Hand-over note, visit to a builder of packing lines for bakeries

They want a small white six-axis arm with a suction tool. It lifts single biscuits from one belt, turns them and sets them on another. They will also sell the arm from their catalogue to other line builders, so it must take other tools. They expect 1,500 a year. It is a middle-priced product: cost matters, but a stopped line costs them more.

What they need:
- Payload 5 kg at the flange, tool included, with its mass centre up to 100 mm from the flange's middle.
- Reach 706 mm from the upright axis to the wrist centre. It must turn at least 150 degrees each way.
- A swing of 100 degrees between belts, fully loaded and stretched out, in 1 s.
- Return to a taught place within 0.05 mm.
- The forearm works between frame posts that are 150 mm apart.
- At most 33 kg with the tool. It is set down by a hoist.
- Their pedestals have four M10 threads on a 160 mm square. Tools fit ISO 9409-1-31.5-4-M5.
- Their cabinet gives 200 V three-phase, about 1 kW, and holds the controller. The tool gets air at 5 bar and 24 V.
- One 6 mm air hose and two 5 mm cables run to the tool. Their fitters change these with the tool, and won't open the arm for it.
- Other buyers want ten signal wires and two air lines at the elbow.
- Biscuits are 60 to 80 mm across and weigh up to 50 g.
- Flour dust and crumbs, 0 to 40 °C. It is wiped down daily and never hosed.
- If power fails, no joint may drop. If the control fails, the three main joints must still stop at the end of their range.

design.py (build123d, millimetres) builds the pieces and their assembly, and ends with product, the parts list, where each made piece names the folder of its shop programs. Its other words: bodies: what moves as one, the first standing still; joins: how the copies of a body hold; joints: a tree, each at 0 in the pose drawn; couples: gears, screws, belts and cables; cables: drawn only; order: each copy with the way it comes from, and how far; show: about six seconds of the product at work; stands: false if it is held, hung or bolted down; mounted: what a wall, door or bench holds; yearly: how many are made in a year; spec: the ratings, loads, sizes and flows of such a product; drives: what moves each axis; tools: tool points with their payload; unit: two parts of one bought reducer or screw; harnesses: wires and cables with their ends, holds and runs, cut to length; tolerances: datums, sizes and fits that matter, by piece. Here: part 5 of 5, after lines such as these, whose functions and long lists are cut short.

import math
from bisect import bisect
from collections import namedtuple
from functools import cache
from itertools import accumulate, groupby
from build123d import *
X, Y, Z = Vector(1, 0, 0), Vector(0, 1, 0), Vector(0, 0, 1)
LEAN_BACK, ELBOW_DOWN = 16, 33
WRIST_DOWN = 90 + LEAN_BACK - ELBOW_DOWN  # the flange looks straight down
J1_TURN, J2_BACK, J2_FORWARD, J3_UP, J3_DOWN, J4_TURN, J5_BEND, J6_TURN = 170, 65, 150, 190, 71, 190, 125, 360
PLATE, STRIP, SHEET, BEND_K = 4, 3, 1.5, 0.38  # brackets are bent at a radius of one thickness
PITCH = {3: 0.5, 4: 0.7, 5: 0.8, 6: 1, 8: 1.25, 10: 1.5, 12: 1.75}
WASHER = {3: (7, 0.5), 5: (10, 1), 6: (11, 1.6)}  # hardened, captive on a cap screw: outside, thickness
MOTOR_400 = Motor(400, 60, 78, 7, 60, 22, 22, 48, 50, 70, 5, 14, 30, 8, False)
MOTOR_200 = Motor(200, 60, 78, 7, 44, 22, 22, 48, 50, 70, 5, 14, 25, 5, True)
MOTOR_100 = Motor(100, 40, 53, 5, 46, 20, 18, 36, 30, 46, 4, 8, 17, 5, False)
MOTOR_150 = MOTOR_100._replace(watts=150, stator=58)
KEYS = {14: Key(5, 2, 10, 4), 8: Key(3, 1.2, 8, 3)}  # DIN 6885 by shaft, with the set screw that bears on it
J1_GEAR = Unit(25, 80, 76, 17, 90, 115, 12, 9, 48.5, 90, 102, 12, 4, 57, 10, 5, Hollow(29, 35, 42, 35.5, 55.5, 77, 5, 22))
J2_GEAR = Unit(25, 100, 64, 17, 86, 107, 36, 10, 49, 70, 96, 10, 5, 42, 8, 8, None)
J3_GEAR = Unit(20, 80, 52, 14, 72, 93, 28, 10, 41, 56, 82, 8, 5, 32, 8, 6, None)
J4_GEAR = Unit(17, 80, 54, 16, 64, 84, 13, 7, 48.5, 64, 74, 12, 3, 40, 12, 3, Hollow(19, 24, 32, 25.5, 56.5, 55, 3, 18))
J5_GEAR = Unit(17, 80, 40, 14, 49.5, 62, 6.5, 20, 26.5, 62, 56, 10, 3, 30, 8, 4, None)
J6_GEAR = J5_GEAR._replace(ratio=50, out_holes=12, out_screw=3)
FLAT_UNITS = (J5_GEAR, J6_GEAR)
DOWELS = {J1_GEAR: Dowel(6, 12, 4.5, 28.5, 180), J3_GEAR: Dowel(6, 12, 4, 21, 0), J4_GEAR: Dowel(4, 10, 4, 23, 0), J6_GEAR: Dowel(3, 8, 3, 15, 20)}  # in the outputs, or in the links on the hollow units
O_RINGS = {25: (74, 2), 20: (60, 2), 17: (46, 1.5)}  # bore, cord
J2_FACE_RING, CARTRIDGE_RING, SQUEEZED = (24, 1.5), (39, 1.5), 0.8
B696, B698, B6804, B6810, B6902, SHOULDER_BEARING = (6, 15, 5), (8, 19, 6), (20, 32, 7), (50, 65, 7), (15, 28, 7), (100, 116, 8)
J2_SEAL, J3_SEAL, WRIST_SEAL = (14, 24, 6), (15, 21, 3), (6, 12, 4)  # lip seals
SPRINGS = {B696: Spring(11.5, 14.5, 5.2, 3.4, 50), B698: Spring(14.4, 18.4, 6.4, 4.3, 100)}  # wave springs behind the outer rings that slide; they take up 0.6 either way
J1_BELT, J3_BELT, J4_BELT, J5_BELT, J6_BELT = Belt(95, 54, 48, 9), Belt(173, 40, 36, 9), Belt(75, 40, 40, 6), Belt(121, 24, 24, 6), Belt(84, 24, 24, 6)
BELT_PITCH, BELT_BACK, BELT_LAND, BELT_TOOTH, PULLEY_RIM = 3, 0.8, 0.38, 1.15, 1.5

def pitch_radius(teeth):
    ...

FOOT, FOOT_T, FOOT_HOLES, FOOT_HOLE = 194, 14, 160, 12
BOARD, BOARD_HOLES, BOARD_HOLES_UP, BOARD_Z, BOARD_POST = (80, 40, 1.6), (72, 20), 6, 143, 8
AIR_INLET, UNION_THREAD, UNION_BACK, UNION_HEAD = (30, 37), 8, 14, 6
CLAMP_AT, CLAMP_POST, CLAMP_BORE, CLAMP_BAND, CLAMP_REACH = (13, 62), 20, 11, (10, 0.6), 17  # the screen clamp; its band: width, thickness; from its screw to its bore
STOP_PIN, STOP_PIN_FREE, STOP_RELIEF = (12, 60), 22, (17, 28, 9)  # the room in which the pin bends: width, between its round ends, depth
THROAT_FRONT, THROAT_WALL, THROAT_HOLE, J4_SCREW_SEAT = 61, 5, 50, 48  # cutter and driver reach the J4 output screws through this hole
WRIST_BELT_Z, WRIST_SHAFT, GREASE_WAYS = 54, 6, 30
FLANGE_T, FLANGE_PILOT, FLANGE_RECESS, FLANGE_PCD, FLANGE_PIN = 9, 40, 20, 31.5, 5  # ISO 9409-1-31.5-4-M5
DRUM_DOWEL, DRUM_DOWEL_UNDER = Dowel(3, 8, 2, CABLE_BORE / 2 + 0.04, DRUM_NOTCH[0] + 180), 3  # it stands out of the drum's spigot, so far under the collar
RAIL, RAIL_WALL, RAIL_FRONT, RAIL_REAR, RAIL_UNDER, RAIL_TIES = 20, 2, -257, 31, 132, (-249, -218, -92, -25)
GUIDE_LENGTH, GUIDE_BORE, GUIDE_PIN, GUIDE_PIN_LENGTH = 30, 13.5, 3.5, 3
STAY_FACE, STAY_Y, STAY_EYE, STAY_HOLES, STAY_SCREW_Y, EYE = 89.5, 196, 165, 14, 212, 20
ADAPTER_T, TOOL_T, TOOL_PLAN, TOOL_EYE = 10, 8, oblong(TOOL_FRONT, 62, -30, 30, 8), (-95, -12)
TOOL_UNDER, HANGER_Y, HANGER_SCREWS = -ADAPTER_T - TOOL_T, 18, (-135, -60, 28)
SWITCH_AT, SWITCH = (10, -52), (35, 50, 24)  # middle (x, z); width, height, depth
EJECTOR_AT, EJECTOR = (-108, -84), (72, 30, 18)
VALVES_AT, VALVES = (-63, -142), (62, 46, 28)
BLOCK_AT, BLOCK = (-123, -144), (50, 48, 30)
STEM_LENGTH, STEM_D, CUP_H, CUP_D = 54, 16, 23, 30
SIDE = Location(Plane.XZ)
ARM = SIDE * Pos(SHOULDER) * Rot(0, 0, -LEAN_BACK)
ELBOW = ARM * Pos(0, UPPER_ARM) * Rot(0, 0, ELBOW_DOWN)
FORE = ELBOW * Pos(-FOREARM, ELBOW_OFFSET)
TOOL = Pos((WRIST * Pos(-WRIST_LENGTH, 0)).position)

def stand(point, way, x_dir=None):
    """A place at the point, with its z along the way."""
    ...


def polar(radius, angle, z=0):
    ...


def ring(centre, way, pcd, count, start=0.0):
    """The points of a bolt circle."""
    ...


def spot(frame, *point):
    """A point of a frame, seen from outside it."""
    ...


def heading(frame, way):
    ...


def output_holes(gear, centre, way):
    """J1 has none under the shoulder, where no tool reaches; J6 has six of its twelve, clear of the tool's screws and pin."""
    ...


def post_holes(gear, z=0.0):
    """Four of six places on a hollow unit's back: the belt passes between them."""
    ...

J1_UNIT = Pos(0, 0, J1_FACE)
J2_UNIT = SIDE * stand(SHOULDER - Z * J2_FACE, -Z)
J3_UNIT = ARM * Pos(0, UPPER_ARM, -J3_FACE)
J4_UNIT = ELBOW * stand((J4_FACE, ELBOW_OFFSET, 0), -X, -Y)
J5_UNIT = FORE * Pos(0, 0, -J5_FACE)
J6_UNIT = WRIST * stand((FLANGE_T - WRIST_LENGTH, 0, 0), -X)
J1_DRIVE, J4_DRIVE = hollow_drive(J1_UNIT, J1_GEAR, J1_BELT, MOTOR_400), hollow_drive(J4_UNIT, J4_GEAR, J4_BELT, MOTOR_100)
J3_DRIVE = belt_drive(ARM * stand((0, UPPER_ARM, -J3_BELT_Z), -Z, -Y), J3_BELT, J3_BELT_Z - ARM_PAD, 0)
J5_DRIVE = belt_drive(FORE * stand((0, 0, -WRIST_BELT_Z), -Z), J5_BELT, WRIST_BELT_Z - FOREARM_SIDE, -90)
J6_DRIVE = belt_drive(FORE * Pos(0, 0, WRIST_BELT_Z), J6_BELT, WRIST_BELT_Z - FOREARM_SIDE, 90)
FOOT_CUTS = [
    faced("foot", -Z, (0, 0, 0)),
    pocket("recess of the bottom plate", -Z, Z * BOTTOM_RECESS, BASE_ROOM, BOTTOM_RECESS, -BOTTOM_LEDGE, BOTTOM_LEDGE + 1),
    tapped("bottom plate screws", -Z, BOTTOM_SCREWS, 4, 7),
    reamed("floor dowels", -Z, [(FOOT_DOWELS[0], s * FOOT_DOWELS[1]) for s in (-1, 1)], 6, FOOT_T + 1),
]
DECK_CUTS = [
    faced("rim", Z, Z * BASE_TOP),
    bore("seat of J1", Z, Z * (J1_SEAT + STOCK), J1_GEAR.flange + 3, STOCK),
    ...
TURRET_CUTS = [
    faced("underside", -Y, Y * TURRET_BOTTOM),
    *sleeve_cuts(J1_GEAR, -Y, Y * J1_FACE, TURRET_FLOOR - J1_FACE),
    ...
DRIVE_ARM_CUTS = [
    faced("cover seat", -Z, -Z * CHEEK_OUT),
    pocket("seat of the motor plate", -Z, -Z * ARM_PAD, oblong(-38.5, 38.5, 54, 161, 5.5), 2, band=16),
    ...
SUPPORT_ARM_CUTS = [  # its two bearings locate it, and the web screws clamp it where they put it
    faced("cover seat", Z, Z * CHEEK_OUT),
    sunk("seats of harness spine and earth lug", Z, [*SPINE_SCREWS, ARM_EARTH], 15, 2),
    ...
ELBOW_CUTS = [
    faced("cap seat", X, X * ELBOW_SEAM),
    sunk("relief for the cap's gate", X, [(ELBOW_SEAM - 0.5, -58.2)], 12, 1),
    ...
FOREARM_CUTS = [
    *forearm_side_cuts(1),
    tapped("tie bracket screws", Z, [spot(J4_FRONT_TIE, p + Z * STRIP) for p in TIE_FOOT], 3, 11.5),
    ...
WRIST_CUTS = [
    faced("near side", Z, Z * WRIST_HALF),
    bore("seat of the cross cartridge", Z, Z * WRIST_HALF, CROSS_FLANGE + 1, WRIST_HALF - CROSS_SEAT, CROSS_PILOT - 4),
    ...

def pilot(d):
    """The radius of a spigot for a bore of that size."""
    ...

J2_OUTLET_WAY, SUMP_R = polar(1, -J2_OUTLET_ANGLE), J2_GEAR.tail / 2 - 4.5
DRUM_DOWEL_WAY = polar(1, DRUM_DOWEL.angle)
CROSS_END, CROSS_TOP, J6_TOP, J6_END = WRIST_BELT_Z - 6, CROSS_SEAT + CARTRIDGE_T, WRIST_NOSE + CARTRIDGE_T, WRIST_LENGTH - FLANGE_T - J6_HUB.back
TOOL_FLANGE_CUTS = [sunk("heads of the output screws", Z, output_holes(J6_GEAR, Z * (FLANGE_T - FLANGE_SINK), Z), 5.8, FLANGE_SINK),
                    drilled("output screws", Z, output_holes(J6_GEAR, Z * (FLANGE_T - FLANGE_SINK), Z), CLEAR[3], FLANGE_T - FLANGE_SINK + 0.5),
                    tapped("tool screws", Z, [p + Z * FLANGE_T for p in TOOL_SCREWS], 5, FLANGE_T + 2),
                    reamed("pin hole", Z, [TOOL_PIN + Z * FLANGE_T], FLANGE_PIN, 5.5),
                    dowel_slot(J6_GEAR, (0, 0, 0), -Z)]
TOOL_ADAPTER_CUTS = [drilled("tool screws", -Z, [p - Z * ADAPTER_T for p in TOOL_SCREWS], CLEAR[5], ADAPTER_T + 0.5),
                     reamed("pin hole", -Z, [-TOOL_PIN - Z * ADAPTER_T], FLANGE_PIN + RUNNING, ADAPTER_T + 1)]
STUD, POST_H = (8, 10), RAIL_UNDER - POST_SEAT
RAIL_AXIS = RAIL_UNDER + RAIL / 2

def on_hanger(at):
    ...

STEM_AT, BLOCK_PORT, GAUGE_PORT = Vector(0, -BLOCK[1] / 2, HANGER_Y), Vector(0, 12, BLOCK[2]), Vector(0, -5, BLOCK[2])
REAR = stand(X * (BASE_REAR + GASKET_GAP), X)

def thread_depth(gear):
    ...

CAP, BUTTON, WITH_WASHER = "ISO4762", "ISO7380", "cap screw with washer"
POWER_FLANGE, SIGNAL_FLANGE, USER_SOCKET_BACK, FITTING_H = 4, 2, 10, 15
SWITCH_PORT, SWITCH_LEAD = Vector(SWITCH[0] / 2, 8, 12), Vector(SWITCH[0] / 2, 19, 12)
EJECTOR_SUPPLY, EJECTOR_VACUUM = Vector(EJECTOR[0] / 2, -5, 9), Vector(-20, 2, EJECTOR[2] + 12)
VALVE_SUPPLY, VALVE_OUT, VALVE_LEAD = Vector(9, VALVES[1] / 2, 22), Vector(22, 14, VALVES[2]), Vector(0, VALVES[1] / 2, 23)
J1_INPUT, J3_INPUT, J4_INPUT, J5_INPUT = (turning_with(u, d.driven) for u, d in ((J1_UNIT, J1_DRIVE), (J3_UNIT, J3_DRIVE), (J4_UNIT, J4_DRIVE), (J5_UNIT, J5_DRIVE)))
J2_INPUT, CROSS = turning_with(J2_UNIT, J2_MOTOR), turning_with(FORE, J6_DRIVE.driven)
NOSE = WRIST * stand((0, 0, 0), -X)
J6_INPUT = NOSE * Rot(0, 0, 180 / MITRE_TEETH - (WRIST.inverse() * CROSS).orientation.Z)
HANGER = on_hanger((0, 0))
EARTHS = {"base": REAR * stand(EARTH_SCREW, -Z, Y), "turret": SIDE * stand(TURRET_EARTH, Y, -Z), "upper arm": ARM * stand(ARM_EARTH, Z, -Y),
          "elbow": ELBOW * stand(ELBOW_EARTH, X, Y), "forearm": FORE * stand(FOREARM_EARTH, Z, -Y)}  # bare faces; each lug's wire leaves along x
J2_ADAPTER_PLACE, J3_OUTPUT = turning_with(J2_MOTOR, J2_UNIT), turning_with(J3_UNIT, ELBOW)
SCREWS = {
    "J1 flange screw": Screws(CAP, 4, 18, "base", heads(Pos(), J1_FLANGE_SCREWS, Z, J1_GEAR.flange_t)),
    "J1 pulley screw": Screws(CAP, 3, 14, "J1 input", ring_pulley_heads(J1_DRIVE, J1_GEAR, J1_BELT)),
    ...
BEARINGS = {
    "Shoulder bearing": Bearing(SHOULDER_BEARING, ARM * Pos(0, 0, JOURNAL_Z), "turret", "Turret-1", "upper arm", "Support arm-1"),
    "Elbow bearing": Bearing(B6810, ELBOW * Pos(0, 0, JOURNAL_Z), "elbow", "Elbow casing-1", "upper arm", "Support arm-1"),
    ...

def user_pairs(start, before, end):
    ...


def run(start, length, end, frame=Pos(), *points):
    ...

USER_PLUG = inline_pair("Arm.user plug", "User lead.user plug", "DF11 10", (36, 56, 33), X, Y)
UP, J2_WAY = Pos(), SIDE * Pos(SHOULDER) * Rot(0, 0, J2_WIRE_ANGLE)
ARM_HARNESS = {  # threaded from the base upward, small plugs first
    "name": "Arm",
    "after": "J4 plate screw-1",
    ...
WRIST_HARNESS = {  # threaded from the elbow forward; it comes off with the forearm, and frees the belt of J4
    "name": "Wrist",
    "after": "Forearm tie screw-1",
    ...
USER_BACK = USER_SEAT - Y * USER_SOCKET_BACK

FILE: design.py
USER_LEAD = {  # the socket comes with its leads, whose contacts go into their housing once it is screwed in
    "name": "User lead",
    "after": "J4 plate screw-1",
    "ends": {"user plug": USER_PLUG[1] | {"fitted_in_place": True},
             "user": {"on": "User socket-1", "by": "lead", "at": spot(ELBOW, USER_BACK), "out": heading(ELBOW, -Y), "pins": {str(k): spot(ELBOW, p) for k, p in enumerate(ring(USER_BACK, Y, 7, 10), 1)}}},
    "runs": [run("user plug", 60, "user", ELBOW, (8, 62, 33), (-6, 66, 30))],
    "cables": user_pairs("user plug", 0, "user"),
}


def tool_tube(name, length, first, second, *points):
    """A tube between two push-in ports of the tool, each (copy, its place on the hanger, the port, the way out)."""
    ends = {key: {"on": on, "by": "fitting", "at": spot(on_hanger(at), port), "out": heading(HANGER, way)} for key, (on, at, port, way) in zip("ab", (first, second))}
    return {"name": name, "ends": ends, "runs": [run("a", length, "b", HANGER, *points)], "cables": [{"kind": "black PU hose 4x2.5", "d": 4, "from": "a", "to": "b"}]}


HARNESSES = [
    ARM_HARNESS, WRIST_HARNESS, USER_LEAD,
    tool_tube("Ejector supply", 120, ("Valve block-1", VALVES_AT, VALVE_OUT, Z), ("Ejector-1", EJECTOR_AT, EJECTOR_SUPPLY, X), (-36, -112, 50), (-30, -92, 36), (-42, -88, 14)),
    tool_tube("Vacuum line", 135, ("Ejector-1", EJECTOR_AT, EJECTOR_VACUUM, Z), ("Air fitting-1", BLOCK_AT, BLOCK_PORT + Z * FITTING_H, Z), (-140, -88, 56), (-160, -112, 66), (-142, -134, 68)),
    tool_tube("Gauge line", 310, ("Air fitting-2", BLOCK_AT, GAUGE_PORT + Z * FITTING_H, Z), ("Vacuum switch-1", SWITCH_AT, SWITCH_PORT, X), (-112, -128, 78), (-88, -92, 74), (-30, -85, 64), (25, -84, 48), (56, -58, 26)),
]

# The integrator's air hose and two cables come from the cell under the stay, and hang free to the rail and on to the tool.
OUTER_LINES = (  # diameter, place in the eyes, points of the arch (x, z), points of the drop, its end on the tool, its loop there (x, y, z)
    (6, (0, -3), ((140, 290), (142, 376), (176, 437), (230, 539), (257, 657), (227, 738), (152, 778), (60, 788)), ((-365, 702), (-402, 650), (-408, 580)), (VALVES_AT, VALVE_SUPPLY, -Y), ()),
    (5, (-2.8, 2.2), ((134, 290), (138, 376), (178, 436), (250, 490), (322, 554), (333, 636), (290, 698), (227, 745), (152, 786), (60, 795)),
     ((-362, 711), (-415, 692), (-432, 650), (-412, 575)), (VALVES_AT, VALVE_LEAD, -Y), ()),
    (5, (2.8, 2.2), ((146, 290), (148, 374), (184, 432), (262, 470), (342, 502), (372, 570), (340, 645), (290, 704), (227, 740), (152, 772), (60, 783)),
     ((-355, 690), (-388, 645), (-402, 580)), (SWITCH_AT, SWITCH_LEAD, -X), ((-80, -30, -52), (-42, -46, -28), (40, -46, 0), (108, -38, 6), (134, -16, 0), (108, 2, -14))),
)
HOSE_TIES = (("elbow", (227, 741.5), 148, 8.5), ("turret", (179.5, 435), 48, 8.5), ("turret", (140, 305), 90, 10.5), ("upper arm", (322, 554), 62, 4))  # what carries it, place (x, z), slope of the lines, radius


def hose_tie(link, at, slope, radius):
    frame = SIDE * stand(at, polar(1, slope), Z)
    return {"d": 2.5, "finish": "white plastic", "through": [[link, spot(frame, polar(radius, angle, angle / 180 - 1))] for angle in range(0, 361, 45)]}


def outer_line(d, shift, arch, drop, end, loop):
    (u, y), (at, port, way), forward = shift, end, heading(ELBOW, -X)
    return {"d": d, "finish": "black rubber", "through": [
        ["turret", [STAY_EYE + u, y, STAY_Y - 25], Z], ["turret", [STAY_EYE + u, y, STAY_Y + 8], Z],
        *(["turret" if z < 450 else "upper arm" if z < 690 else "elbow", [x, y, z]] for x, z in arch),
        *(["elbow", spot(ELBOW, x, RAIL_AXIS + 0.6 - u, -y), forward] for x in (RAIL_REAR + 5, RAIL_FRONT - GUIDE_LENGTH - 3)),
        *(["elbow" if z > 680 else "forearm", [x, y - 8, z]] for x, z in drop),
        *(["flange", spot(TOOL, TOOL_EYE[0] + u, TOOL_EYE[1] + y, z), -Z] for z in (-ADAPTER_T + 6, TOOL_UNDER - 5)),
        *(["flange", spot(TOOL, p)] for p in loop),
        *(["flange", spot(on_hanger(at), port - way * lead), heading(HANGER, way)] for lead in (45, 0))]}


# ---- The product
def made(name, material, finish):
    return {name: {"folder": name.lower().replace(" ", "_"), "material": material, "finish": finish}}


def bought(name, what, material, finish, grams, **more):
    return {name: {"bought": what, "material": material, "finish": finish, "grams": grams, **more}}


def threads(d, points, way, length, male=False):
    return [{"male": male, "d": d, "pitch": PITCH[d], "from": Vector(p), "to": Vector(p) + way * length} for p in points]


def motor_pieces(axis, motor, torque, grams):
    what = (f"AC servo motor {motor.watts} W 200 V, {torque} N m at 3000 rpm, 6000 rpm at most, flange {motor.side}, short frame and keyed shaft {motor.shaft} x {motor.reach} to order, "
            f"with 24 V brake {torque} N m and 17 bit absolute encoder")
    end = threads(5, [Z * motor.reach], -Z, 12) if motor.shaft == 14 else []
    return {**bought(f"{axis} motor stator", what, "steel", "black paint", round(0.52 * grams)), **bought(f"{axis} motor brake", what, "steel", "grey steel", round(0.22 * grams)),
            **bought(f"{axis} motor encoder", what, "PBT-GF30", "#8c1c18 plastic", round(0.04 * grams)),
            **bought(f"{axis} motor rotor", what, "steel", "bright steel", round(0.22 * grams), threads=end)}


def o_ring_piece(name, size):
    return {name: {"bought": "ORING {}x{}".format(*size), "material": "rubber NBR"}}


def reducer_pieces(axis, gear, torque, grams):
    h = gear.hollow
    what = f"strain wave reducer, {'hollow-shaft' if h else 'flat cup' if gear in FLAT_UNITS else 'high-torque cup'} unit size {gear.size}, {gear.ratio} to 1, {torque} N m, with crossed roller output bearing"
    what += ", drilled to order" if gear in DOWELS or gear in FLAT_UNITS else ""
    posts = threads(h.post_screw, post_holes(gear, -gear.length), Z, 8) if h else []
    hub = threads(3, ring(-Z * h.length, Z, h.pcd, 6), Z, 6) if h else []
    out = threads(gear.out_screw, output_holes(gear, (0, 0, 0), Z), -Z, thread_depth(gear)) + (threads(5, [(0, 0, 0)], -Z, gear.out_t) if gear == J6_GEAR else [])
    return {**bought(f"{axis} reducer housing", what, "alloy steel", "grey steel", grams[0], threads=posts),
            **bought(f"{axis} reducer output", what, "bearing steel", "bright steel", grams[1], threads=out),
            **bought(f"{axis} wave generator", what, "alloy steel", "bright steel", grams[2], threads=hub),
            **({} if h else o_ring_piece(f"{axis} O-ring", O_RINGS[gear.size]))}


def belt_pieces(axis, belt, motor, input_shaft=None):
    def pulley(name, teeth, shaft, flanges):
        what = f"timing pulley HTD 3M, {teeth} teeth, {belt.width} mm belt, {flanges}, " + (f"bore {shaft}" if shaft in KEYS else "bored and drilled to order")
        start = shaft / 2 + KEYS[shaft].proud + 0.3 if shaft in KEYS else 0
        screw = threads(KEYS[shaft].screw, [X * start], X, pitch_radius(teeth) - 2 - start) if start else []
        return bought(name, what, "aluminium 6061", "aluminium", round(pitch_radius(teeth) ** 2 * (belt.width + 3) * (0.007 if shaft else 0.005)), threads=screw)
    length = belt.teeth * BELT_PITCH
    return {**pulley(f"{axis} input pulley", belt.driven, input_shaft, "two flanges"), **pulley(f"{axis} motor pulley", belt.driver, motor.shaft, "one flange"),
            **bought(f"{axis} belt", f"timing belt HTD 3M, 3 mm pitch, {belt.width} wide, endless, {length} long, {belt.teeth} teeth", "rubber", "black rubber",
                     round(0.0022 * length * belt.width, 1), flexible=True)}


def standoff_piece(name, d, length, grams, stud=6):
    ends = threads(d, [(0, 0, 0)], -Z, stud, True) + threads(d, [Z * length], -Z, min(length - 2, 10))
    return bought(name, f"hexagon standoff M{d} x {length}, male and female", "aluminium 6061", "aluminium", grams, threads=ends)


def screw_piece(name, row):
    if row.standard != WITH_WASHER:
        return {name: {"bought": f"{row.standard} M{row.d}x{row.length}", "finish": "blackened steel"}}
    washer, t = WASHER[row.d]
    return bought(name, f"hexagon socket head screw M{row.d} x {row.length}, class 12.9, with captive hardened washer {washer} x {t}", "alloy steel", "blackened steel",
                  round(0.006 * (row.d ** 2 * (row.length + 2.3 * row.d) + washer ** 2 * t), 1), threads=threads(row.d, [(0, 0, 0)], -Z, row.length - t, True))


def spring_piece(name, bearing, grams):
    spring = SPRINGS[bearing]
    return bought(name, f"crest-to-crest wave spring for a bore of {bearing[1]}, free height {spring.free}, {spring.newtons} N at {spring.fitted}", "spring steel", "blackened steel", grams)


BEARING_NAMES = {B696: ("BEARING 696", 4), B698: ("BEARING 698", 7), B6804: ("BEARING 6804", 18), B6902: ("BEARING 6902", 16),
                 B6810: ("thin section bearing 50 x 65 x 7, radial, 6.1 kN", 52), SHOULDER_BEARING: ("thin section bearing 100 x 116 x 8, four-point, 9.4 kN", 140)}
WHITE_PAINT, WHITE_PLASTIC = "#f4f3ef paint", "#f4f3ef plastic"
MADE = {
    ("aluminium A356", WHITE_PAINT): ("Base", "Turret", "Drive arm", "Support arm", "Elbow casing", "Forearm", "Wrist housing"),  # T6 before machining, for which the shop has no step
    ("PC-ABS V0", WHITE_PLASTIC): ("Arm cover", "Forearm cover", "Turret cap", "Elbow cap"),
    ("aluminium 6061-T6", "aluminium"): ("J2 adapter", "J5 bearing cap", "Support cap", "Cross cartridge", "J6 cartridge", "Tool adapter", "Rail post", "Cup stem", "Cup block",
                                         "Tool plate", "Tool hanger", "J1 motor plate", "J4 motor plate", "Wrist motor plate"),  # these plates and their standoffs lead the motors' heat to the castings
    ("aluminium 6063-T6", "aluminium"): ("Hose rail",),
    ("alloy steel 42CrMo4", "blackened steel"): ("J3 input shaft", "J5 input shaft", "Cross shaft", "J6 input shaft"),
    ("stainless steel 303", "stainless steel"): ("Tool flange",),
    ("acetal (POM)", "white plastic"): ("J1 cable sleeve", "J3 cable drum", "J4 cable sleeve", "Hose guide", "Rail bush"),
    ("steel DC01", "zinc steel"): ("Bottom plate",),
    ("mild steel S235", "zinc steel"): ("Connector plate", "J3 motor plate"),
    ("structural steel S355", "zinc steel"): ("Hose stay",),
    ("structural steel S355", "black paint"): ("Tie bracket", "Long tie bracket", "Forearm tie bar", "Shoulder bracket", "Harness spine"),  # a thick powder coat covers the edges on which the harness is tied
    ("wear steel 450 HB", "blackened steel"): ("Stop block",),
    ("aluminium 1050-H14", "aluminium"): ("Stop buffer",),
    ("TPU", "#8d8878 rubber"): ("Stop boot",),
    ("rubber NBR", "black rubber"): ("Bottom gasket", "Connector gasket"),
    ("FR4", "green plastic"): ("Battery board",),
}
PIECES = {name: entry for group in [
    *(made(name, *look) for look, names in MADE.items() for name in names),
    motor_pieces("J1", MOTOR_400, 1.27, 1500), motor_pieces("J2", MOTOR_400, 1.27, 1500), motor_pieces("J3", MOTOR_200, 0.64, 1200),
    motor_pieces("J4", MOTOR_150, 0.48, 650), motor_pieces("J5", MOTOR_100, 0.32, 560), motor_pieces("J6", MOTOR_100, 0.32, 560),
    reducer_pieces("J1", J1_GEAR, 63, (1428, 420, 200)), reducer_pieces("J2", J2_GEAR, 87, (900, 420, 180)), reducer_pieces("J3", J3_GEAR, 44, (650, 220, 110)),
    reducer_pieces("J4", J4_GEAR, 22, (620, 210, 100)), reducer_pieces("J5", J5_GEAR, 15, (270, 135, 55)), reducer_pieces("J6", J6_GEAR, 11, (270, 135, 55)),
    belt_pieces("J1", J1_BELT, MOTOR_400), belt_pieces("J3", J3_BELT, MOTOR_200, MOTOR_200.shaft), belt_pieces("J4", J4_BELT, MOTOR_150),
    belt_pieces("J5", J5_BELT, MOTOR_100, WRIST_SHAFT), belt_pieces("J6", J6_BELT, MOTOR_100, WRIST_SHAFT),
    o_ring_piece("J2 output O-ring", J2_FACE_RING), o_ring_piece("Cartridge O-ring", CARTRIDGE_RING),
    bought("Mitre gear", "mitre bevel gear, module 0.8, 20 teeth, bore 6, hub drilled for a pin, case-hardened", "steel", "blackened steel", 9),
    bought("Mitre shim", "bearing shim ring 6 x 8.6 x 0.3, chosen from 0.1 to 0.5 for the mesh", "steel", "bright steel", 0.07),
    *(bought(f"{shaft} hub pin", "spring pin ISO 8752 2 x 12", "spring steel", "blackened steel", 0.2) for shaft in ("J5", "Cross", "J6")),
    *(bought(f"{name} {which} ring", BEARING_NAMES[row.size][0], "bearing steel", "bright steel", round(share * BEARING_NAMES[row.size][1], 1))
      for name, row in BEARINGS.items() for which, share in (("inner", 0.35), ("outer", 0.65))),
    spring_piece("J3 wave spring", B698, 1.1), spring_piece("Wrist wave spring", B696, 0.5),
    *(screw_piece(name, row) for name, row in SCREWS.items()),
    {"Set screw": {"bought": "ISO4026 M3x4"}, "Key set screw": {"bought": "ISO4026 M4x6"}, "Rail set screw": {"bought": "ISO4026 M3x3"}, "Eyebolt plug": {"bought": "ISO4026 M8x8"},
     "J2 outlet plug": {"bought": "ISO4026 M5x6"}},
    {f"{axis} dowel": {"bought": f"ISO2338 {pin.d}x{pin.length}"} for axis, pin in zip(("J1", "J3", "J4", "J6"), DOWELS.values())},
    {"Drum dowel": {"bought": f"ISO2338 {DRUM_DOWEL.d}x{DRUM_DOWEL.length}"}},
    {"Tool dowel": {"bought": "ISO2338 5x20"}, "Stop pin": {"bought": "ISO2338 {}x{}".format(*STOP_PIN), "material": "stainless steel 304", "finish": "stainless steel"}},  # austenitic, so that it bends and doesn't break
    bought("Earth lock washer", "serrated lock washer DIN 6798 A 4.3", "spring steel", "zinc steel", 0.2),
    bought("Parallel key", "parallel key DIN 6885 A 5 x 5 x 10", "steel", "bright steel", 1.8),
    *(bought(f"{name} shaft seal", "rotary shaft seal {} x {} x {}, type A, nbr".format(*size), "rubber NBR", "black rubber", grams)
      for name, size, grams in (("J2", J2_SEAL, 3), ("J3", J3_SEAL, 1), ("Wrist", WRIST_SEAL, 0.6))),
    standoff_piece("J1 standoff", 5, J1_GEAR.hollow.post, 3.5), standoff_piece("J4 standoff", 3, J4_GEAR.hollow.post, 1.2), standoff_piece("Board standoff", 3, BOARD_POST, 0.5, PLATE),
    standoff_piece("Clamp standoff", 4, CLAMP_POST, 2, PLATE),
    bought("Screen clamp", f"EMC P-clip for cable screens, bore {CLAMP_BORE}, band {CLAMP_BAND[0]} wide, for M4, without liner", "brass", "nickel", 3),
    bought("Throat plug", f"rubber blanking grommet {THROAT_HOLE} for {THROAT_WALL} mm panel", "rubber EPDM", "white rubber", 8),
    bought("Power connector", "heavy-duty connector size 10 B, bulkhead housing with crimp insert, 42 contacts and earth, 250 V 10 A", "aluminium", "grey paint", 150),
    bought("Signal connector", "circular bayonet connector MIL-DTL-26482 18-32, flange receptacle, 32 contacts, 5 A", "aluminium", "nickel", 25),
    bought("User socket", "circular panel socket, 10 contacts, 30 V 1.5 A, with leads", "brass", "nickel", 12, threads=threads(12, [(0, 0, 0)], -Z, USER_SOCKET_BACK, True)),
    bought("Air union", "bulkhead air fitting M8, port M5 to push-in 3", "brass", "nickel", 8,
           threads=threads(UNION_THREAD, [(0, 0, 0)], -Z, UNION_BACK, True) + threads(5, [Z * UNION_HEAD], -Z, 7.5)),
    bought("Stay grommet", "rubber grommet 14 x 20 for 4 mm panel", "silicone", "white rubber", 3),
    bought("Tool grommet", "rubber grommet 14 x 20 for 8 mm panel", "rubber EPDM", "black rubber", 4),
    bought("Rail tie", "cable tie 100 x 4", "PA6", "black plastic", 0.5, flexible=True),
    bought("Vacuum switch", "digital vacuum switch 24 V 0.5 W, push-in port 4", "PBT-GF30", "#6f7c99 plastic", 45),
    bought("Ejector", "vacuum ejector with filter and silencer, nozzle 0.7, push-in ports 4", "PBT-GF30", "white plastic", 70),
    bought("Valve block", "solenoid valve block, 3/2, 24 V 1 W, push-in ports 6 and 4", "aluminium", "#cfcabc paint", 140),
    bought("Air fitting", "straight push-in fitting M5 for tube 4", "brass", "nickel", 4, threads=threads(5, [(0, 0, 0)], -Z, 4, True)),
    bought("Suction cup", "bellows suction cup 30, food-grade silicone, on M5 nipple", "silicone", "white rubber", 6, threads=threads(5, [(0, 0, 0)], -Z, 6, True)),  # the nipple is stainless
] for name, entry in group.items()}
PIECES["Cup block"]["threads"] = threads(STUD[0], [STEM_AT], Y, 12)
PIECES["Cup stem"]["threads"] = threads(STUD[0], [(0, 0, 0)], -Z, STUD[1], True)


def drawing(cuts):
    """The close sizes of a piece's drawing: its seats and its dowel holes."""
    close = [cut for cut in cuts if cut.more.get("fit") or cut.kind == "ream"]
    return {"general": "ISO 2768-mK", "features": [{"at": p - cut.way * min(cut.depth / 2, 3), "d": cut.d, "size": "js7" if cut.kind == "journal" else "H7", "position": 0.06 if cut.d > 60 else 0.04}
                                                   for cut in close for p in cut.spots]}

TOLERANCES = {name: drawing(cuts) for name, cuts in (
    ("Base", FOOT_CUTS + DECK_CUTS), ("Turret", TURRET_CUTS), ("Drive arm", DRIVE_ARM_CUTS), ("Support arm", SUPPORT_ARM_CUTS), ("Elbow casing", ELBOW_CUTS),
    ("Forearm", FOREARM_CUTS), ("Wrist housing", WRIST_CUTS), ("Tool flange", TOOL_FLANGE_CUTS), ("Tool adapter", TOOL_ADAPTER_CUTS))}
TOLERANCES["Tool flange"]["features"] += [{"at": Z * (FLANGE_T - 2.5), "d": d, "size": size, "position": 0.03} for d, size in ((FLANGE_RECESS, "H7"), (FLANGE_PILOT, "h8"))]  # ISO 9409-1
TOLERANCES["Tool adapter"]["features"] += [{"at": Z * 2, "d": 2 * pilot(FLANGE_RECESS), "size": "js7"}]


def copies(*names):
    """Copies by their names: all screws of a row, the first copy of another piece, or (name, count)."""
    rows = [n if isinstance(n, tuple) else (n, len(SCREWS[n].places) if n in SCREWS else int(n in PIECES)) for n in names]
    return [copy for name, count in rows for copy in [f"{name}-{k + 1}" for k in range(count)] or [name]]


def motor_case(axis):
    return [f"{axis} motor {part}" for part in ("stator", "brake", "encoder")]


def rings(name):
    return f"{name} inner ring", f"{name} outer ring"


LINKS = {
    "base": ("Base", "Bottom plate", "Connector plate", "Power connector", "Signal connector", ("Board standoff", 4), "Battery board", "Clamp standoff", "Screen clamp", "Earth lock washer-1", "Bottom gasket", "Connector gasket",
             ("Air union", 2), "Stop pin", "Long tie bracket-1", "J1 reducer housing", ("J1 standoff", 4), "J1 motor plate", *motor_case("J1"), "J1 belt"),
    "turret": ("Turret", "Turret cap", "J1 reducer output", "J1 dowel", "J1 cable sleeve", "Stop block", ("Stop boot", 2), "Tie bracket-1", "Shoulder bracket", "J2 reducer housing", "J2 O-ring", "J2 adapter",
               "J2 outlet plug", "J2 shaft seal", *motor_case("J2"), "Hose stay", "Stay grommet", "Earth lock washer-2"),
    "upper arm": ("Drive arm", "Support arm", ("Stop buffer", 2), ("Arm cover", 2), "Harness spine", "J2 output O-ring", "J2 reducer output", "J3 reducer housing", "J3 O-ring", "J3 shaft seal",
                  "J3 motor plate", *motor_case("J3"), "J3 belt", "Earth lock washer-3"),
    "elbow": ("Elbow casing", "Elbow cap", "J3 cable drum", "Drum dowel", "User socket", "Long tie bracket-2", "J3 reducer output", "J3 dowel", "J3 wave spring", "J4 reducer housing", ("J4 standoff", 4), "J4 motor plate", *motor_case("J4"), "J4 belt",
              ("Rail post", 2), "Hose rail", ("Rail tie", len(RAIL_TIES)), "Hose guide", "Rail bush", ("Rail set screw", 2), "Air union-3", "Air union-4", ("Eyebolt plug", 2), "Earth lock washer-4"),
    "forearm": ("Forearm", ("Forearm cover", 2), "J4 reducer output", "J4 dowel", "J4 cable sleeve", "Forearm tie bar", ("Wrist motor plate", 2), *motor_case("J5"), *motor_case("J6"), "J5 belt",
                "J6 belt", "J5 bearing cap", "Support cap", "J5 reducer housing", "J5 O-ring", "Wrist shaft seal-1", "Throat plug", "Earth lock washer-5"),
    "wrist": ("Wrist housing", "J5 reducer output", "Cross cartridge", "J6 cartridge", "J6 reducer housing", "J6 O-ring", "Wrist shaft seal-2", ("Cartridge O-ring", 2), ("Wrist wave spring", 3)),
    "flange": ("Tool flange", "J6 dowel", "J6 reducer output", "Tool adapter", "Tool dowel", "Tool plate", "Tool grommet", "Tool hanger", "Vacuum switch", "Ejector", "Valve block", "Cup block",
               ("Air fitting", 2), "Cup stem", "Suction cup"),
    "J1 input": ("J1 wave generator", "J1 input pulley"),
    "J1 rotor": ("J1 motor rotor", "J1 motor pulley", "Key set screw-1"),
    "J2 rotor": ("J2 motor rotor", "J2 wave generator"),
    "J3 input": ("J3 wave generator", "J3 input shaft", ("Parallel key", 2), "J3 input pulley", "Key set screw-2"),
    "J3 rotor": ("J3 motor rotor", "J3 motor pulley", "Key set screw-3"),
    "J4 input": ("J4 wave generator", "J4 input pulley"),
    "J4 rotor": ("J4 motor rotor", "J4 motor pulley", "Set screw-1"),
    "J5 input": ("J5 wave generator", "J5 input shaft", "J5 input pulley", ("J5 hub pin", 2)),
    "J5 rotor": ("J5 motor rotor", "J5 motor pulley", "Set screw-2"),
    "J6 input": ("J6 wave generator", "J6 input shaft", "Mitre gear-2", "Mitre shim-2", ("J6 hub pin", 2)),
    "cross shaft": ("Cross shaft", "Mitre gear-1", "Mitre shim-1", "J6 input pulley", ("Cross hub pin", 2)),
    "J6 rotor": ("J6 motor rotor", "J6 motor pulley", "Set screw-3"),
}
BODIES = {link: copies(*names, *(n for n, row in SCREWS.items() if row.body == link),
                       *(r for n, row in BEARINGS.items() for r, on in zip(rings(n), (row.inner_body, row.outer_body)) if on == link)) for link, names in LINKS.items()}


def hinge(name, on, moves, frame, way=Z, span=None):
    return {"name": name, "type": "hinge", "on": on, "moves": moves, "at": frame.position, "axis": heading(frame, way), **({"range": span} if span else {})}


def put(names, frame=None, way=Z, travel=40):
    """A step of the order: copies come in against a way of a frame."""
    step = {"put": copies(*([names] if isinstance(names, str) else names))}
    return step | {"from": heading(frame, way), "travel": travel} if frame else step


def screw_in(name, clear=2):
    return put(name, SCREWS[name].places[0], Z, SCREWS[name].length + clear)


def group(name, *steps):
    return {"group": name, "steps": list(steps)}


def servo(axis):
    return [*motor_case(axis), f"{axis} motor rotor"]


def reducer(axis, *more):
    return [f"{axis} reducer housing", f"{axis} reducer output", *more]


def motor_group(axis, drive, motor_plate, screw, *more):
    """A motor with its plate and pulley, built on the bench."""
    return group(f"{axis} motor", put(motor_plate), put(servo(axis), drive.plate, -Z), screw_in(f"{axis} motor screw"), put(f"{axis} motor pulley", drive.plate),
                 put(screw, drive.driver, X, 25), *more)


def belt_on(axis):
    """Those of J1 and J4 hang on their input pulleys before the motor's plate covers them."""
    return put(f"{axis} belt") | {"in_place": "threaded"}


def earthed(link):
    return put(f"Earth lock washer-{list(EARTHS).index(link) + 1}", EARTHS[link]), screw_in(f"{link.capitalize()} earth screw")


ORDER = [
    put("Base"), put("Stop pin", UP, Z, 65), put(reducer("J1", "J1 wave generator"), UP, Z, 70), screw_in("J1 flange screw"),
    put("J1 input pulley", UP, -Z, 160), screw_in("J1 pulley screw"), put([("J1 standoff", 4)], UP, -Z, 170),
    motor_group("J1", J1_DRIVE, "J1 motor plate", "Key set screw-1", put("Long tie bracket-1", UP, -Z), screw_in("Base tie screw")),
    belt_on("J1"), put("@J1 motor", UP, -Z, 170), screw_in("J1 plate screw"),
    group("turret", put("Turret"), put("J1 dowel", UP, -Z), put("J1 cable sleeve", UP, -Z), put("Stop block", UP, -Z), screw_in("Turret stop screw"), put("Stop boot-1", SIDE), put("Stop boot-2", SIDE, -Z)),
    put("@turret", UP, Z, 100), screw_in("J1 output screw"), put("Tie bracket-1", UP, Z, 160), screw_in("Turret tie screw"), *earthed("turret"),
    group("J2 drive", put("J2 adapter"), put("J2 outlet plug", J2_ADAPTER_PLACE, J2_OUTLET_WAY, 10), put("J2 shaft seal", J2_UNIT, -Z), put(servo("J2"), J2_UNIT, -Z), screw_in("J2 motor screw"), put("J2 wave generator", J2_UNIT),
          screw_in("J2 cam screw"), put("J2 O-ring", J2_UNIT), put(reducer("J2"), J2_UNIT, Z, 60)),
    put("@J2 drive", J2_UNIT, Z, 170), screw_in("J2 flange screw"),
    group("J3 input", put("J3 input shaft"), put([("Parallel key", 1)], J3_INPUT, X), put("J3 wave generator", ARM), put(rings("J3 pilot bearing"), ARM), put(rings("J3 input bearing"), ARM, -Z)),
    group("drive arm", put("Drive arm"), put("J2 output O-ring", ARM), put("J3 shaft seal", ARM)), put("@drive arm", ARM, -Z, 110), screw_in("J2 output screw"), screw_in("J2 grease plug"),
    group("J3 unit", put(reducer("J3")), put("J3 dowel", ARM), put("J3 wave spring", ARM, -Z)),
    put("@J3 input", ARM, Z, 70), put("J3 O-ring", ARM, Z, 60), put("@J3 unit", ARM, Z, 60), screw_in("J3 flange screw"),
    screw_in("J3 grease plug"), put("Parallel key-2", J3_INPUT, X, 10), put("J3 input pulley", ARM, -Z), put("Key set screw-2", J3_DRIVE.driven, X, 25),
    motor_group("J3", J3_DRIVE, "J3 motor plate", "Key set screw-3"), put("@J3 motor", ARM, -Z, 120), belt_on("J3"), screw_in("J3 plate screw"),
    put("Elbow casing", ARM, Z, 60), screw_in("J3 output screw"),
    put(rings("Shoulder bearing"), ARM), put(rings("Elbow bearing"), ARM), put("Shoulder bracket", ARM), screw_in("Shoulder bracket screw"),
    group("support arm", put("Support arm"), put([("Stop buffer", 2)], ARM, -Z), screw_in("Buffer screw")),
    put("@support arm", ARM, Z, 120), screw_in("Web screw"), put("Harness spine", ARM), screw_in("Spine screw"), *earthed("upper arm"),
    group("J4 unit", put(reducer("J4", "J4 wave generator")), put("J4 input pulley", ELBOW, X), screw_in("J4 pulley screw"), put([("J4 standoff", 4)], ELBOW, X)),
    put("@J4 unit", ELBOW, -X, 90), screw_in("J4 flange screw"), put("User socket", ELBOW, Y), put(["Air union-3", "Air union-4"], ELBOW, Y), screw_in("Air outlet plug"),
    put([("Eyebolt plug", 2)], ELBOW, Y), *earthed("elbow"),
    motor_group("J4", J4_DRIVE, "J4 motor plate", "Set screw-1", put("Long tie bracket-2", ELBOW, X, 110), screw_in("Elbow tie screw")),
    belt_on("J4"), put("@J4 motor", ELBOW, X, 90), screw_in("J4 plate screw"),
    group("cable drum", put("J3 cable drum"), put("Drum dowel", ELBOW, DRUM_DOWEL_WAY, 10)), put("@cable drum", ARM),
    group("connector plate", put("Connector plate"), put("Power connector", REAR), screw_in("Power connector screw"), put("Signal connector", REAR), screw_in("Signal connector screw"),
          *earthed("base"), put([("Board standoff", 4)], REAR, -Z), put("Battery board", REAR, -Z), screw_in("Board screw"), put([("Air union", 2)], REAR), screw_in("Air inlet plug"),
          put("Clamp standoff", REAR, -Z), put("Screen clamp", REAR, -Z), screw_in("Screen clamp screw")),
    put("Connector gasket", REAR), put("@connector plate", REAR, Z, 60), screw_in("Connector plate screw"),
    group("forearm", put("Forearm"), put("J4 dowel", FORE, X), put("J4 cable sleeve", FORE, X)), put("@forearm", FORE, -X, 100), screw_in("J4 output screw", 290), put("Throat plug", FORE, -X, 120),
    *earthed("forearm"), put("Forearm tie bar", FORE), screw_in("Forearm tie screw"),
    group("J5 input", put("J5 input shaft"), put("J5 wave generator", FORE), put("J5 hub pin-2", J5_INPUT, X), put(rings("J5 input bearing"), FORE, -Z), put(rings("J5 pilot bearing"), FORE)),
    group("J5 unit", put(reducer("J5")), put("Wrist wave spring-1", FORE, -Z)),
    group("J5 drive", put("J5 bearing cap"), put("Wrist shaft seal-1", FORE), put("@J5 input", FORE), put("J5 O-ring", FORE), put("@J5 unit", FORE), screw_in("J5 flange screw"),
          screw_in("J5 grease plug"), put("J5 input pulley", FORE, -Z), put("J5 hub pin-1", J5_INPUT, X, 50)),
    group("cross input", put("Cross shaft"), put("Mitre gear-1", FORE, -Z), put("Cross hub pin-1", CROSS, X), put("Mitre shim-1", FORE, Z, 50), put(rings("Cross gear bearing"), FORE, Z, 50)),
    group("cross drive", put("Cross cartridge"), put("Wrist shaft seal-2", FORE), put("@cross input", FORE, -Z, 60), put("Wrist wave spring-2", FORE), put(rings("Cross pulley bearing"), FORE)),
    group("J6 input", put("J6 input shaft"), put("Mitre gear-2", NOSE, -Z), put("J6 hub pin-1", J6_INPUT, X), put("Mitre shim-2", NOSE, Z, 50), put(rings("J6 gear bearing"), NOSE, Z, 50)),
    group("J6 drive", put("J6 cartridge"), put("@J6 input", NOSE, -Z, 60), put("Wrist wave spring-3", NOSE), put(rings("J6 cam bearing"), NOSE), put("J6 wave generator", NOSE),
          put("J6 hub pin-2", J6_INPUT, X), put("J6 O-ring", NOSE)),
    put("Wrist housing", FORE, -X, 100), put("@J5 drive", FORE, -Z, 60), screw_in("J5 cap screw"), screw_in("J5 output screw"), screw_in("Wrist grease plug"),
    put("Cartridge O-ring-1", FORE), put("@cross drive", FORE, Z, 60), screw_in("Cross cartridge screw"), put(rings("Wrist bearing"), FORE), put("Support cap", FORE), screw_in("Support cap screw"),
    put("J6 input pulley", FORE), put("Cross hub pin-2", CROSS, X, 50),
    group("J6 unit", put(reducer("J6")), put("J6 dowel", NOSE)), group("tool flange", put("Tool flange"), put("Tool dowel", NOSE)),
    put("Cartridge O-ring-2", NOSE), put("@J6 drive", NOSE, Z, 60), put("@J6 unit", NOSE), screw_in("J6 flange screw"),
    screw_in("J6 grease plug"), put("@tool flange", NOSE), screw_in("J6 output screw"),
    motor_group("J5", J5_DRIVE, "Wrist motor plate-1", "Set screw-2"), put("@J5 motor", FORE, -Z, 100), belt_on("J5"), screw_in("J5 plate screw"),
    motor_group("J6", J6_DRIVE, "Wrist motor plate-2", "Set screw-3"), put("@J6 motor", FORE, Z, 100), belt_on("J6"), screw_in("J6 plate screw"),
    put("Forearm cover-1", FORE), screw_in("Near forearm cover screw"), put("Forearm cover-2", FORE, -Z), screw_in("Far forearm cover screw"),
    put("Elbow cap", ELBOW, X, 70), screw_in("Elbow cap screw"), put("Turret cap", UP, Z, 55), screw_in("Turret cap screw", 55),
    put("Arm cover-1", ARM), screw_in("Near arm cover screw"), put("Arm cover-2", ARM, -Z), screw_in("Far arm cover screw"),
    put("Bottom gasket", UP, -Z), put("Bottom plate", UP, -Z), screw_in("Bottom plate screw"),
    put([("Rail post", 2)], ELBOW, Y), put("Hose rail", ELBOW, Y), screw_in("Rail screw"), put("Hose guide", ELBOW, -X), put("Rail bush", ELBOW, X),
    put([("Rail set screw", 2)], ELBOW, -Z), put([("Rail tie", len(RAIL_TIES))]) | {"in_place": "tied"},
    put("Hose stay", UP, X), screw_in("Hose stay screw"), put("Stay grommet", UP),
    group("tool", put("Tool hanger"), put("Tool plate", UP), screw_in("Hanger screw"), put("Tool grommet", UP),
          put("Ejector", SIDE), screw_in("Ejector screw"), put("Valve block", SIDE), screw_in("Valve screw"), put("Cup block", SIDE), screw_in("Cup block screw"),
          put([("Air fitting", 2)], SIDE), put("Cup stem", UP, -Z), put("Suction cup", UP, -Z)),
    put("Tool adapter", UP, -Z), put("@tool", UP, -Z), screw_in("Tool screw"), put("Vacuum switch", SIDE), screw_in("Switch screw"),
]

RING_SEATS = [(f"{ring_name}-1", seat) for name, row in BEARINGS.items() for ring_name, seat in zip(rings(name), (row.shaft, row.housing))]
BONDED = [(f"Stop boot-{k}", "Turret-1") for k in (1, 2)]
# These outer rings slide, so that units and support arm come off by hand; each shaft is located by its other bearing, onto which a spring presses it.
FLOATING = [pair for pair in RING_SEATS if any(f"{name} bearing outer" in pair[0] for name in ("pilot", "Cross pulley", "J6 cam", "Shoulder", "Elbow"))]
PINNED = [(f"{name} hub pin-{k}", f"{shaft} shaft-1") for name, shaft in (("J5", "J5 input"), ("Cross", "Cross"), ("J6", "J6 input")) for k in (1, 2)]
# Each sleeve's collar is also shut in by its unit. Dowels (m6), spring pins and seals are tight by their own oversize, and drawn at nominal size
PRESSED = [("J1 cable sleeve-1", "Turret-1"), ("J3 cable drum-1", "Elbow casing-1"), ("J4 cable sleeve-1", "Forearm-1"), ("J3 wave generator-1", "J3 input shaft-1"),
           ("J2 shaft seal-1", "J2 adapter-1"), ("J3 shaft seal-1", "Drive arm-1"), ("Wrist shaft seal-1", "J5 bearing cap-1"), ("Wrist shaft seal-2", "Cross cartridge-1"),
           ("Stop pin-1", "Base-1"), ("Tool dowel-1", "Tool flange-1"), ("Drum dowel-1", "J3 cable drum-1"), ("J1 dowel-1", "Turret-1"), ("J4 dowel-1", "Forearm-1"),
           *((f"{axis} dowel-1", f"{axis} reducer output-1") for axis in ("J3", "J6")), *PINNED,
           *(pair for pair in RING_SEATS if pair not in FLOATING)]
BELTED = (("J1", "base", J1_DRIVE, "J1 input"), ("J3", "upper arm", J3_DRIVE, "J3 input"), ("J4", "elbow", J4_DRIVE, "J4 input"),
          ("J5", "forearm", J5_DRIVE, "J5 input"), ("J6", "forearm", J6_DRIVE, "cross shaft"))
# Through belt and unit, at 70 to 75% efficiency, the motors give a steady 82, 95, 41, 18, 18 and 10 N m, and three times that at peak; where a unit bears less, its limit stands below.
# The figure of J4 is what its motor has left after the 0.25 N m that the seals and bearings of the hollow unit take.
# axis, unit, its place, the link that carries it, its input; rated and peak N m, degrees a second
GEARED = (("J1", J1_GEAR, J1_UNIT, "base", "J1 input", 63, 137, 376), ("J2", J2_GEAR, J2_UNIT, "turret", "J2 rotor", 87, 204, 350),
          ("J3", J3_GEAR, J3_UNIT, "upper arm", "J3 input", 41, 96, 400), ("J4", J4_GEAR, J4_UNIT, "elbow", "J4 input", 18, 43, 450),
          ("J5", J5_GEAR, J5_UNIT, "forearm", "J5 input", 15, 29, 450), ("J6", J6_GEAR, J6_UNIT, "wrist", "J6 input", 10, 23, 720))

product = {
    "name": "Six-axis industrial robot arm, 5 kg, with hose rail and suction tool",
    "yearly": 1500,
    "pieces": PIECES,
    "bodies": BODIES,
    "joins": [*([a, b, "press"] for a, b in PRESSED), *([a, b, "glue"] for a, b in BONDED), *([tie, "Hose rail-1", "tie"] for tie in copies(("Rail tie", len(RAIL_TIES))))],
    "joints": [  # the ranges are the controller's; J1 to J3 meet their stops within two degrees beyond them
        hinge("J1", "base", "turret", J1_UNIT, Z, [-J1_TURN, J1_TURN]),
        hinge("J2", "turret", "upper arm", ARM, Z, [LEAN_BACK - J2_BACK, LEAN_BACK + J2_FORWARD]),
        hinge("J3", "upper arm", "elbow", ELBOW, -Z, [ELBOW_DOWN - J3_DOWN, ELBOW_DOWN + J3_UP]),
        hinge("J4", "elbow", "forearm", J4_UNIT, Z, [-J4_TURN, J4_TURN]),
        hinge("J5", "forearm", "wrist", FORE, -Z, [WRIST_DOWN - J5_BEND, WRIST_DOWN + J5_BEND]),
        hinge("J6", "wrist", "flange", J6_UNIT, Z, [-J6_TURN, J6_TURN]),
        *(hinge(shaft, link, shaft, unit * Pos(0, 0, -gear.length)) for _, gear, unit, link, shaft, *_ in GEARED),
        hinge("cross shaft", "wrist", "cross shaft", FORE * Pos(0, 0, CROSS_TOP)),
        *(hinge(f"{axis} rotor", link, f"{axis} rotor", drive.motor) for axis, link, drive, _ in BELTED),
    ],
    "couples": [
        *({"follows": shaft, "drive": axis, "ratio": gear.ratio * (1 if axis in ("J2", "J3", "J5") else -1),  # each input turns against its output
           "between": [f"{axis} wave generator-1", f"{axis} reducer output-1"], "unit": True} for axis, gear, _, _, shaft, *_ in GEARED),
        {"follows": "cross shaft", "drive": "J6 input", "ratio": -1, "between": ["Mitre gear-1", "Mitre gear-2"]},
        *({"follows": f"{axis} rotor", "drive": shaft, "between": [f"{axis} motor pulley-1", f"{axis} input pulley-1"], "belt": f"{axis} belt-1"} for axis, _, _, shaft in BELTED),
    ],
    "drives": [{"joint": axis, "by": [f"{axis} motor stator-1", f"{axis} motor rotor-1"], "rated": rated, "peak": peak, "speed": speed, "brake": True,
                **({"with": "J5"} if axis == "J6" else {})}  # the belt of J6 passes the axis of J5
               for axis, *_, rated, peak, speed in GEARED],
    "tools": [{"on": "Tool flange-1", "at": TOOL.position, "payload_kg": 5}],  # the suction tool counts toward it
    # Supplies, all from the controller's cabinet, whose two-channel stop circuit cuts motor power and drops the brakes:
    #   200 V three-phase, one amplifier an axis, by the power connector: J1 and J2 2.8 A (8.5 A peak), J3 1.6 A, J4 1.3 A, J5 and J6 0.9 A
    #   24 V, one output a brake, 0.3 A each, by the power connector
    #   5 V, 0.9 A, by the signal connector and the battery board's fuse to the six encoders; their RS-485 data return in twisted pairs
    #   each encoder's supply and its data have a screened, jacketed cable each; the screens are clamped all round to the earthed connector plate, pass the wrist's plug on contacts of their own,
    #   and end on the motor's frame; those of the data go on through the signal connector to the cabinet
    #   3.6 V backup from the board's cell to the six encoders; ten user wires from the signal connector to the elbow's socket
    #   each amplifier trips on its motor's overload; each motor has its earth wire, and another goes from the power connector's leading contact to a screw on each link up to the forearm
    #   two air lines for 6 bar from the connector plate to the elbow, plugged at both ends, as this tool doesn't use them
    #   outside: air at 5 bar and 24 V, 0.05 A to the valve block; 24 V, 0.02 A and one input for the vacuum switch
    "harnesses": HARNESSES,
    "cables": [*(outer_line(*line) for line in OUTER_LINES), *(hose_tie(*tie) for tie in HOSE_TIES)],
    "order": ORDER,
    "show": [{"move": {"J2": 30, "J3": 8, "J5": 22}, "seconds": 0.9}, {"move": {"J2": 12, "J3": 18, "J5": -6}, "seconds": 0.6},
             {"move": {"J1": 100, "J6": 90}, "seconds": 1}, {"move": {"J2": 48, "J3": 32, "J5": 16}, "seconds": 0.8},
             {"move": {"J2": 12, "J3": 26, "J5": -14}, "seconds": 0.6}, {"move": {"J1": -75, "J4": 45, "J5": 25, "J6": -45}, "seconds": 1.4},
             {"move": {"J1": 0, "J2": 0, "J3": 0, "J4": 0, "J5": 0, "J6": 0}, "seconds": 1}],
    "tolerances": TOLERANCES,
    "stands": False,
    "mounted": ["Base-1"],
    "spec": {"grams": 29000, "volts": 200, "watts": 1000, "mates": [["Tool flange-1", f"PCD {FLANGE_PCD}"], ["Base-1", f"holes {FOOT_HOLES}"]],
             "flows": [{"of": "air", "bar": 0.6, "in": spot(on_hanger(BLOCK_AT), STEM_AT - Y * (STEM_LENGTH + 2)),  # suction, from the cup to the ejector's tube
                        "out": spot(on_hanger(BLOCK_AT), BLOCK_PORT + Z * (FITTING_H - 2)), "bore": 2}]},
}
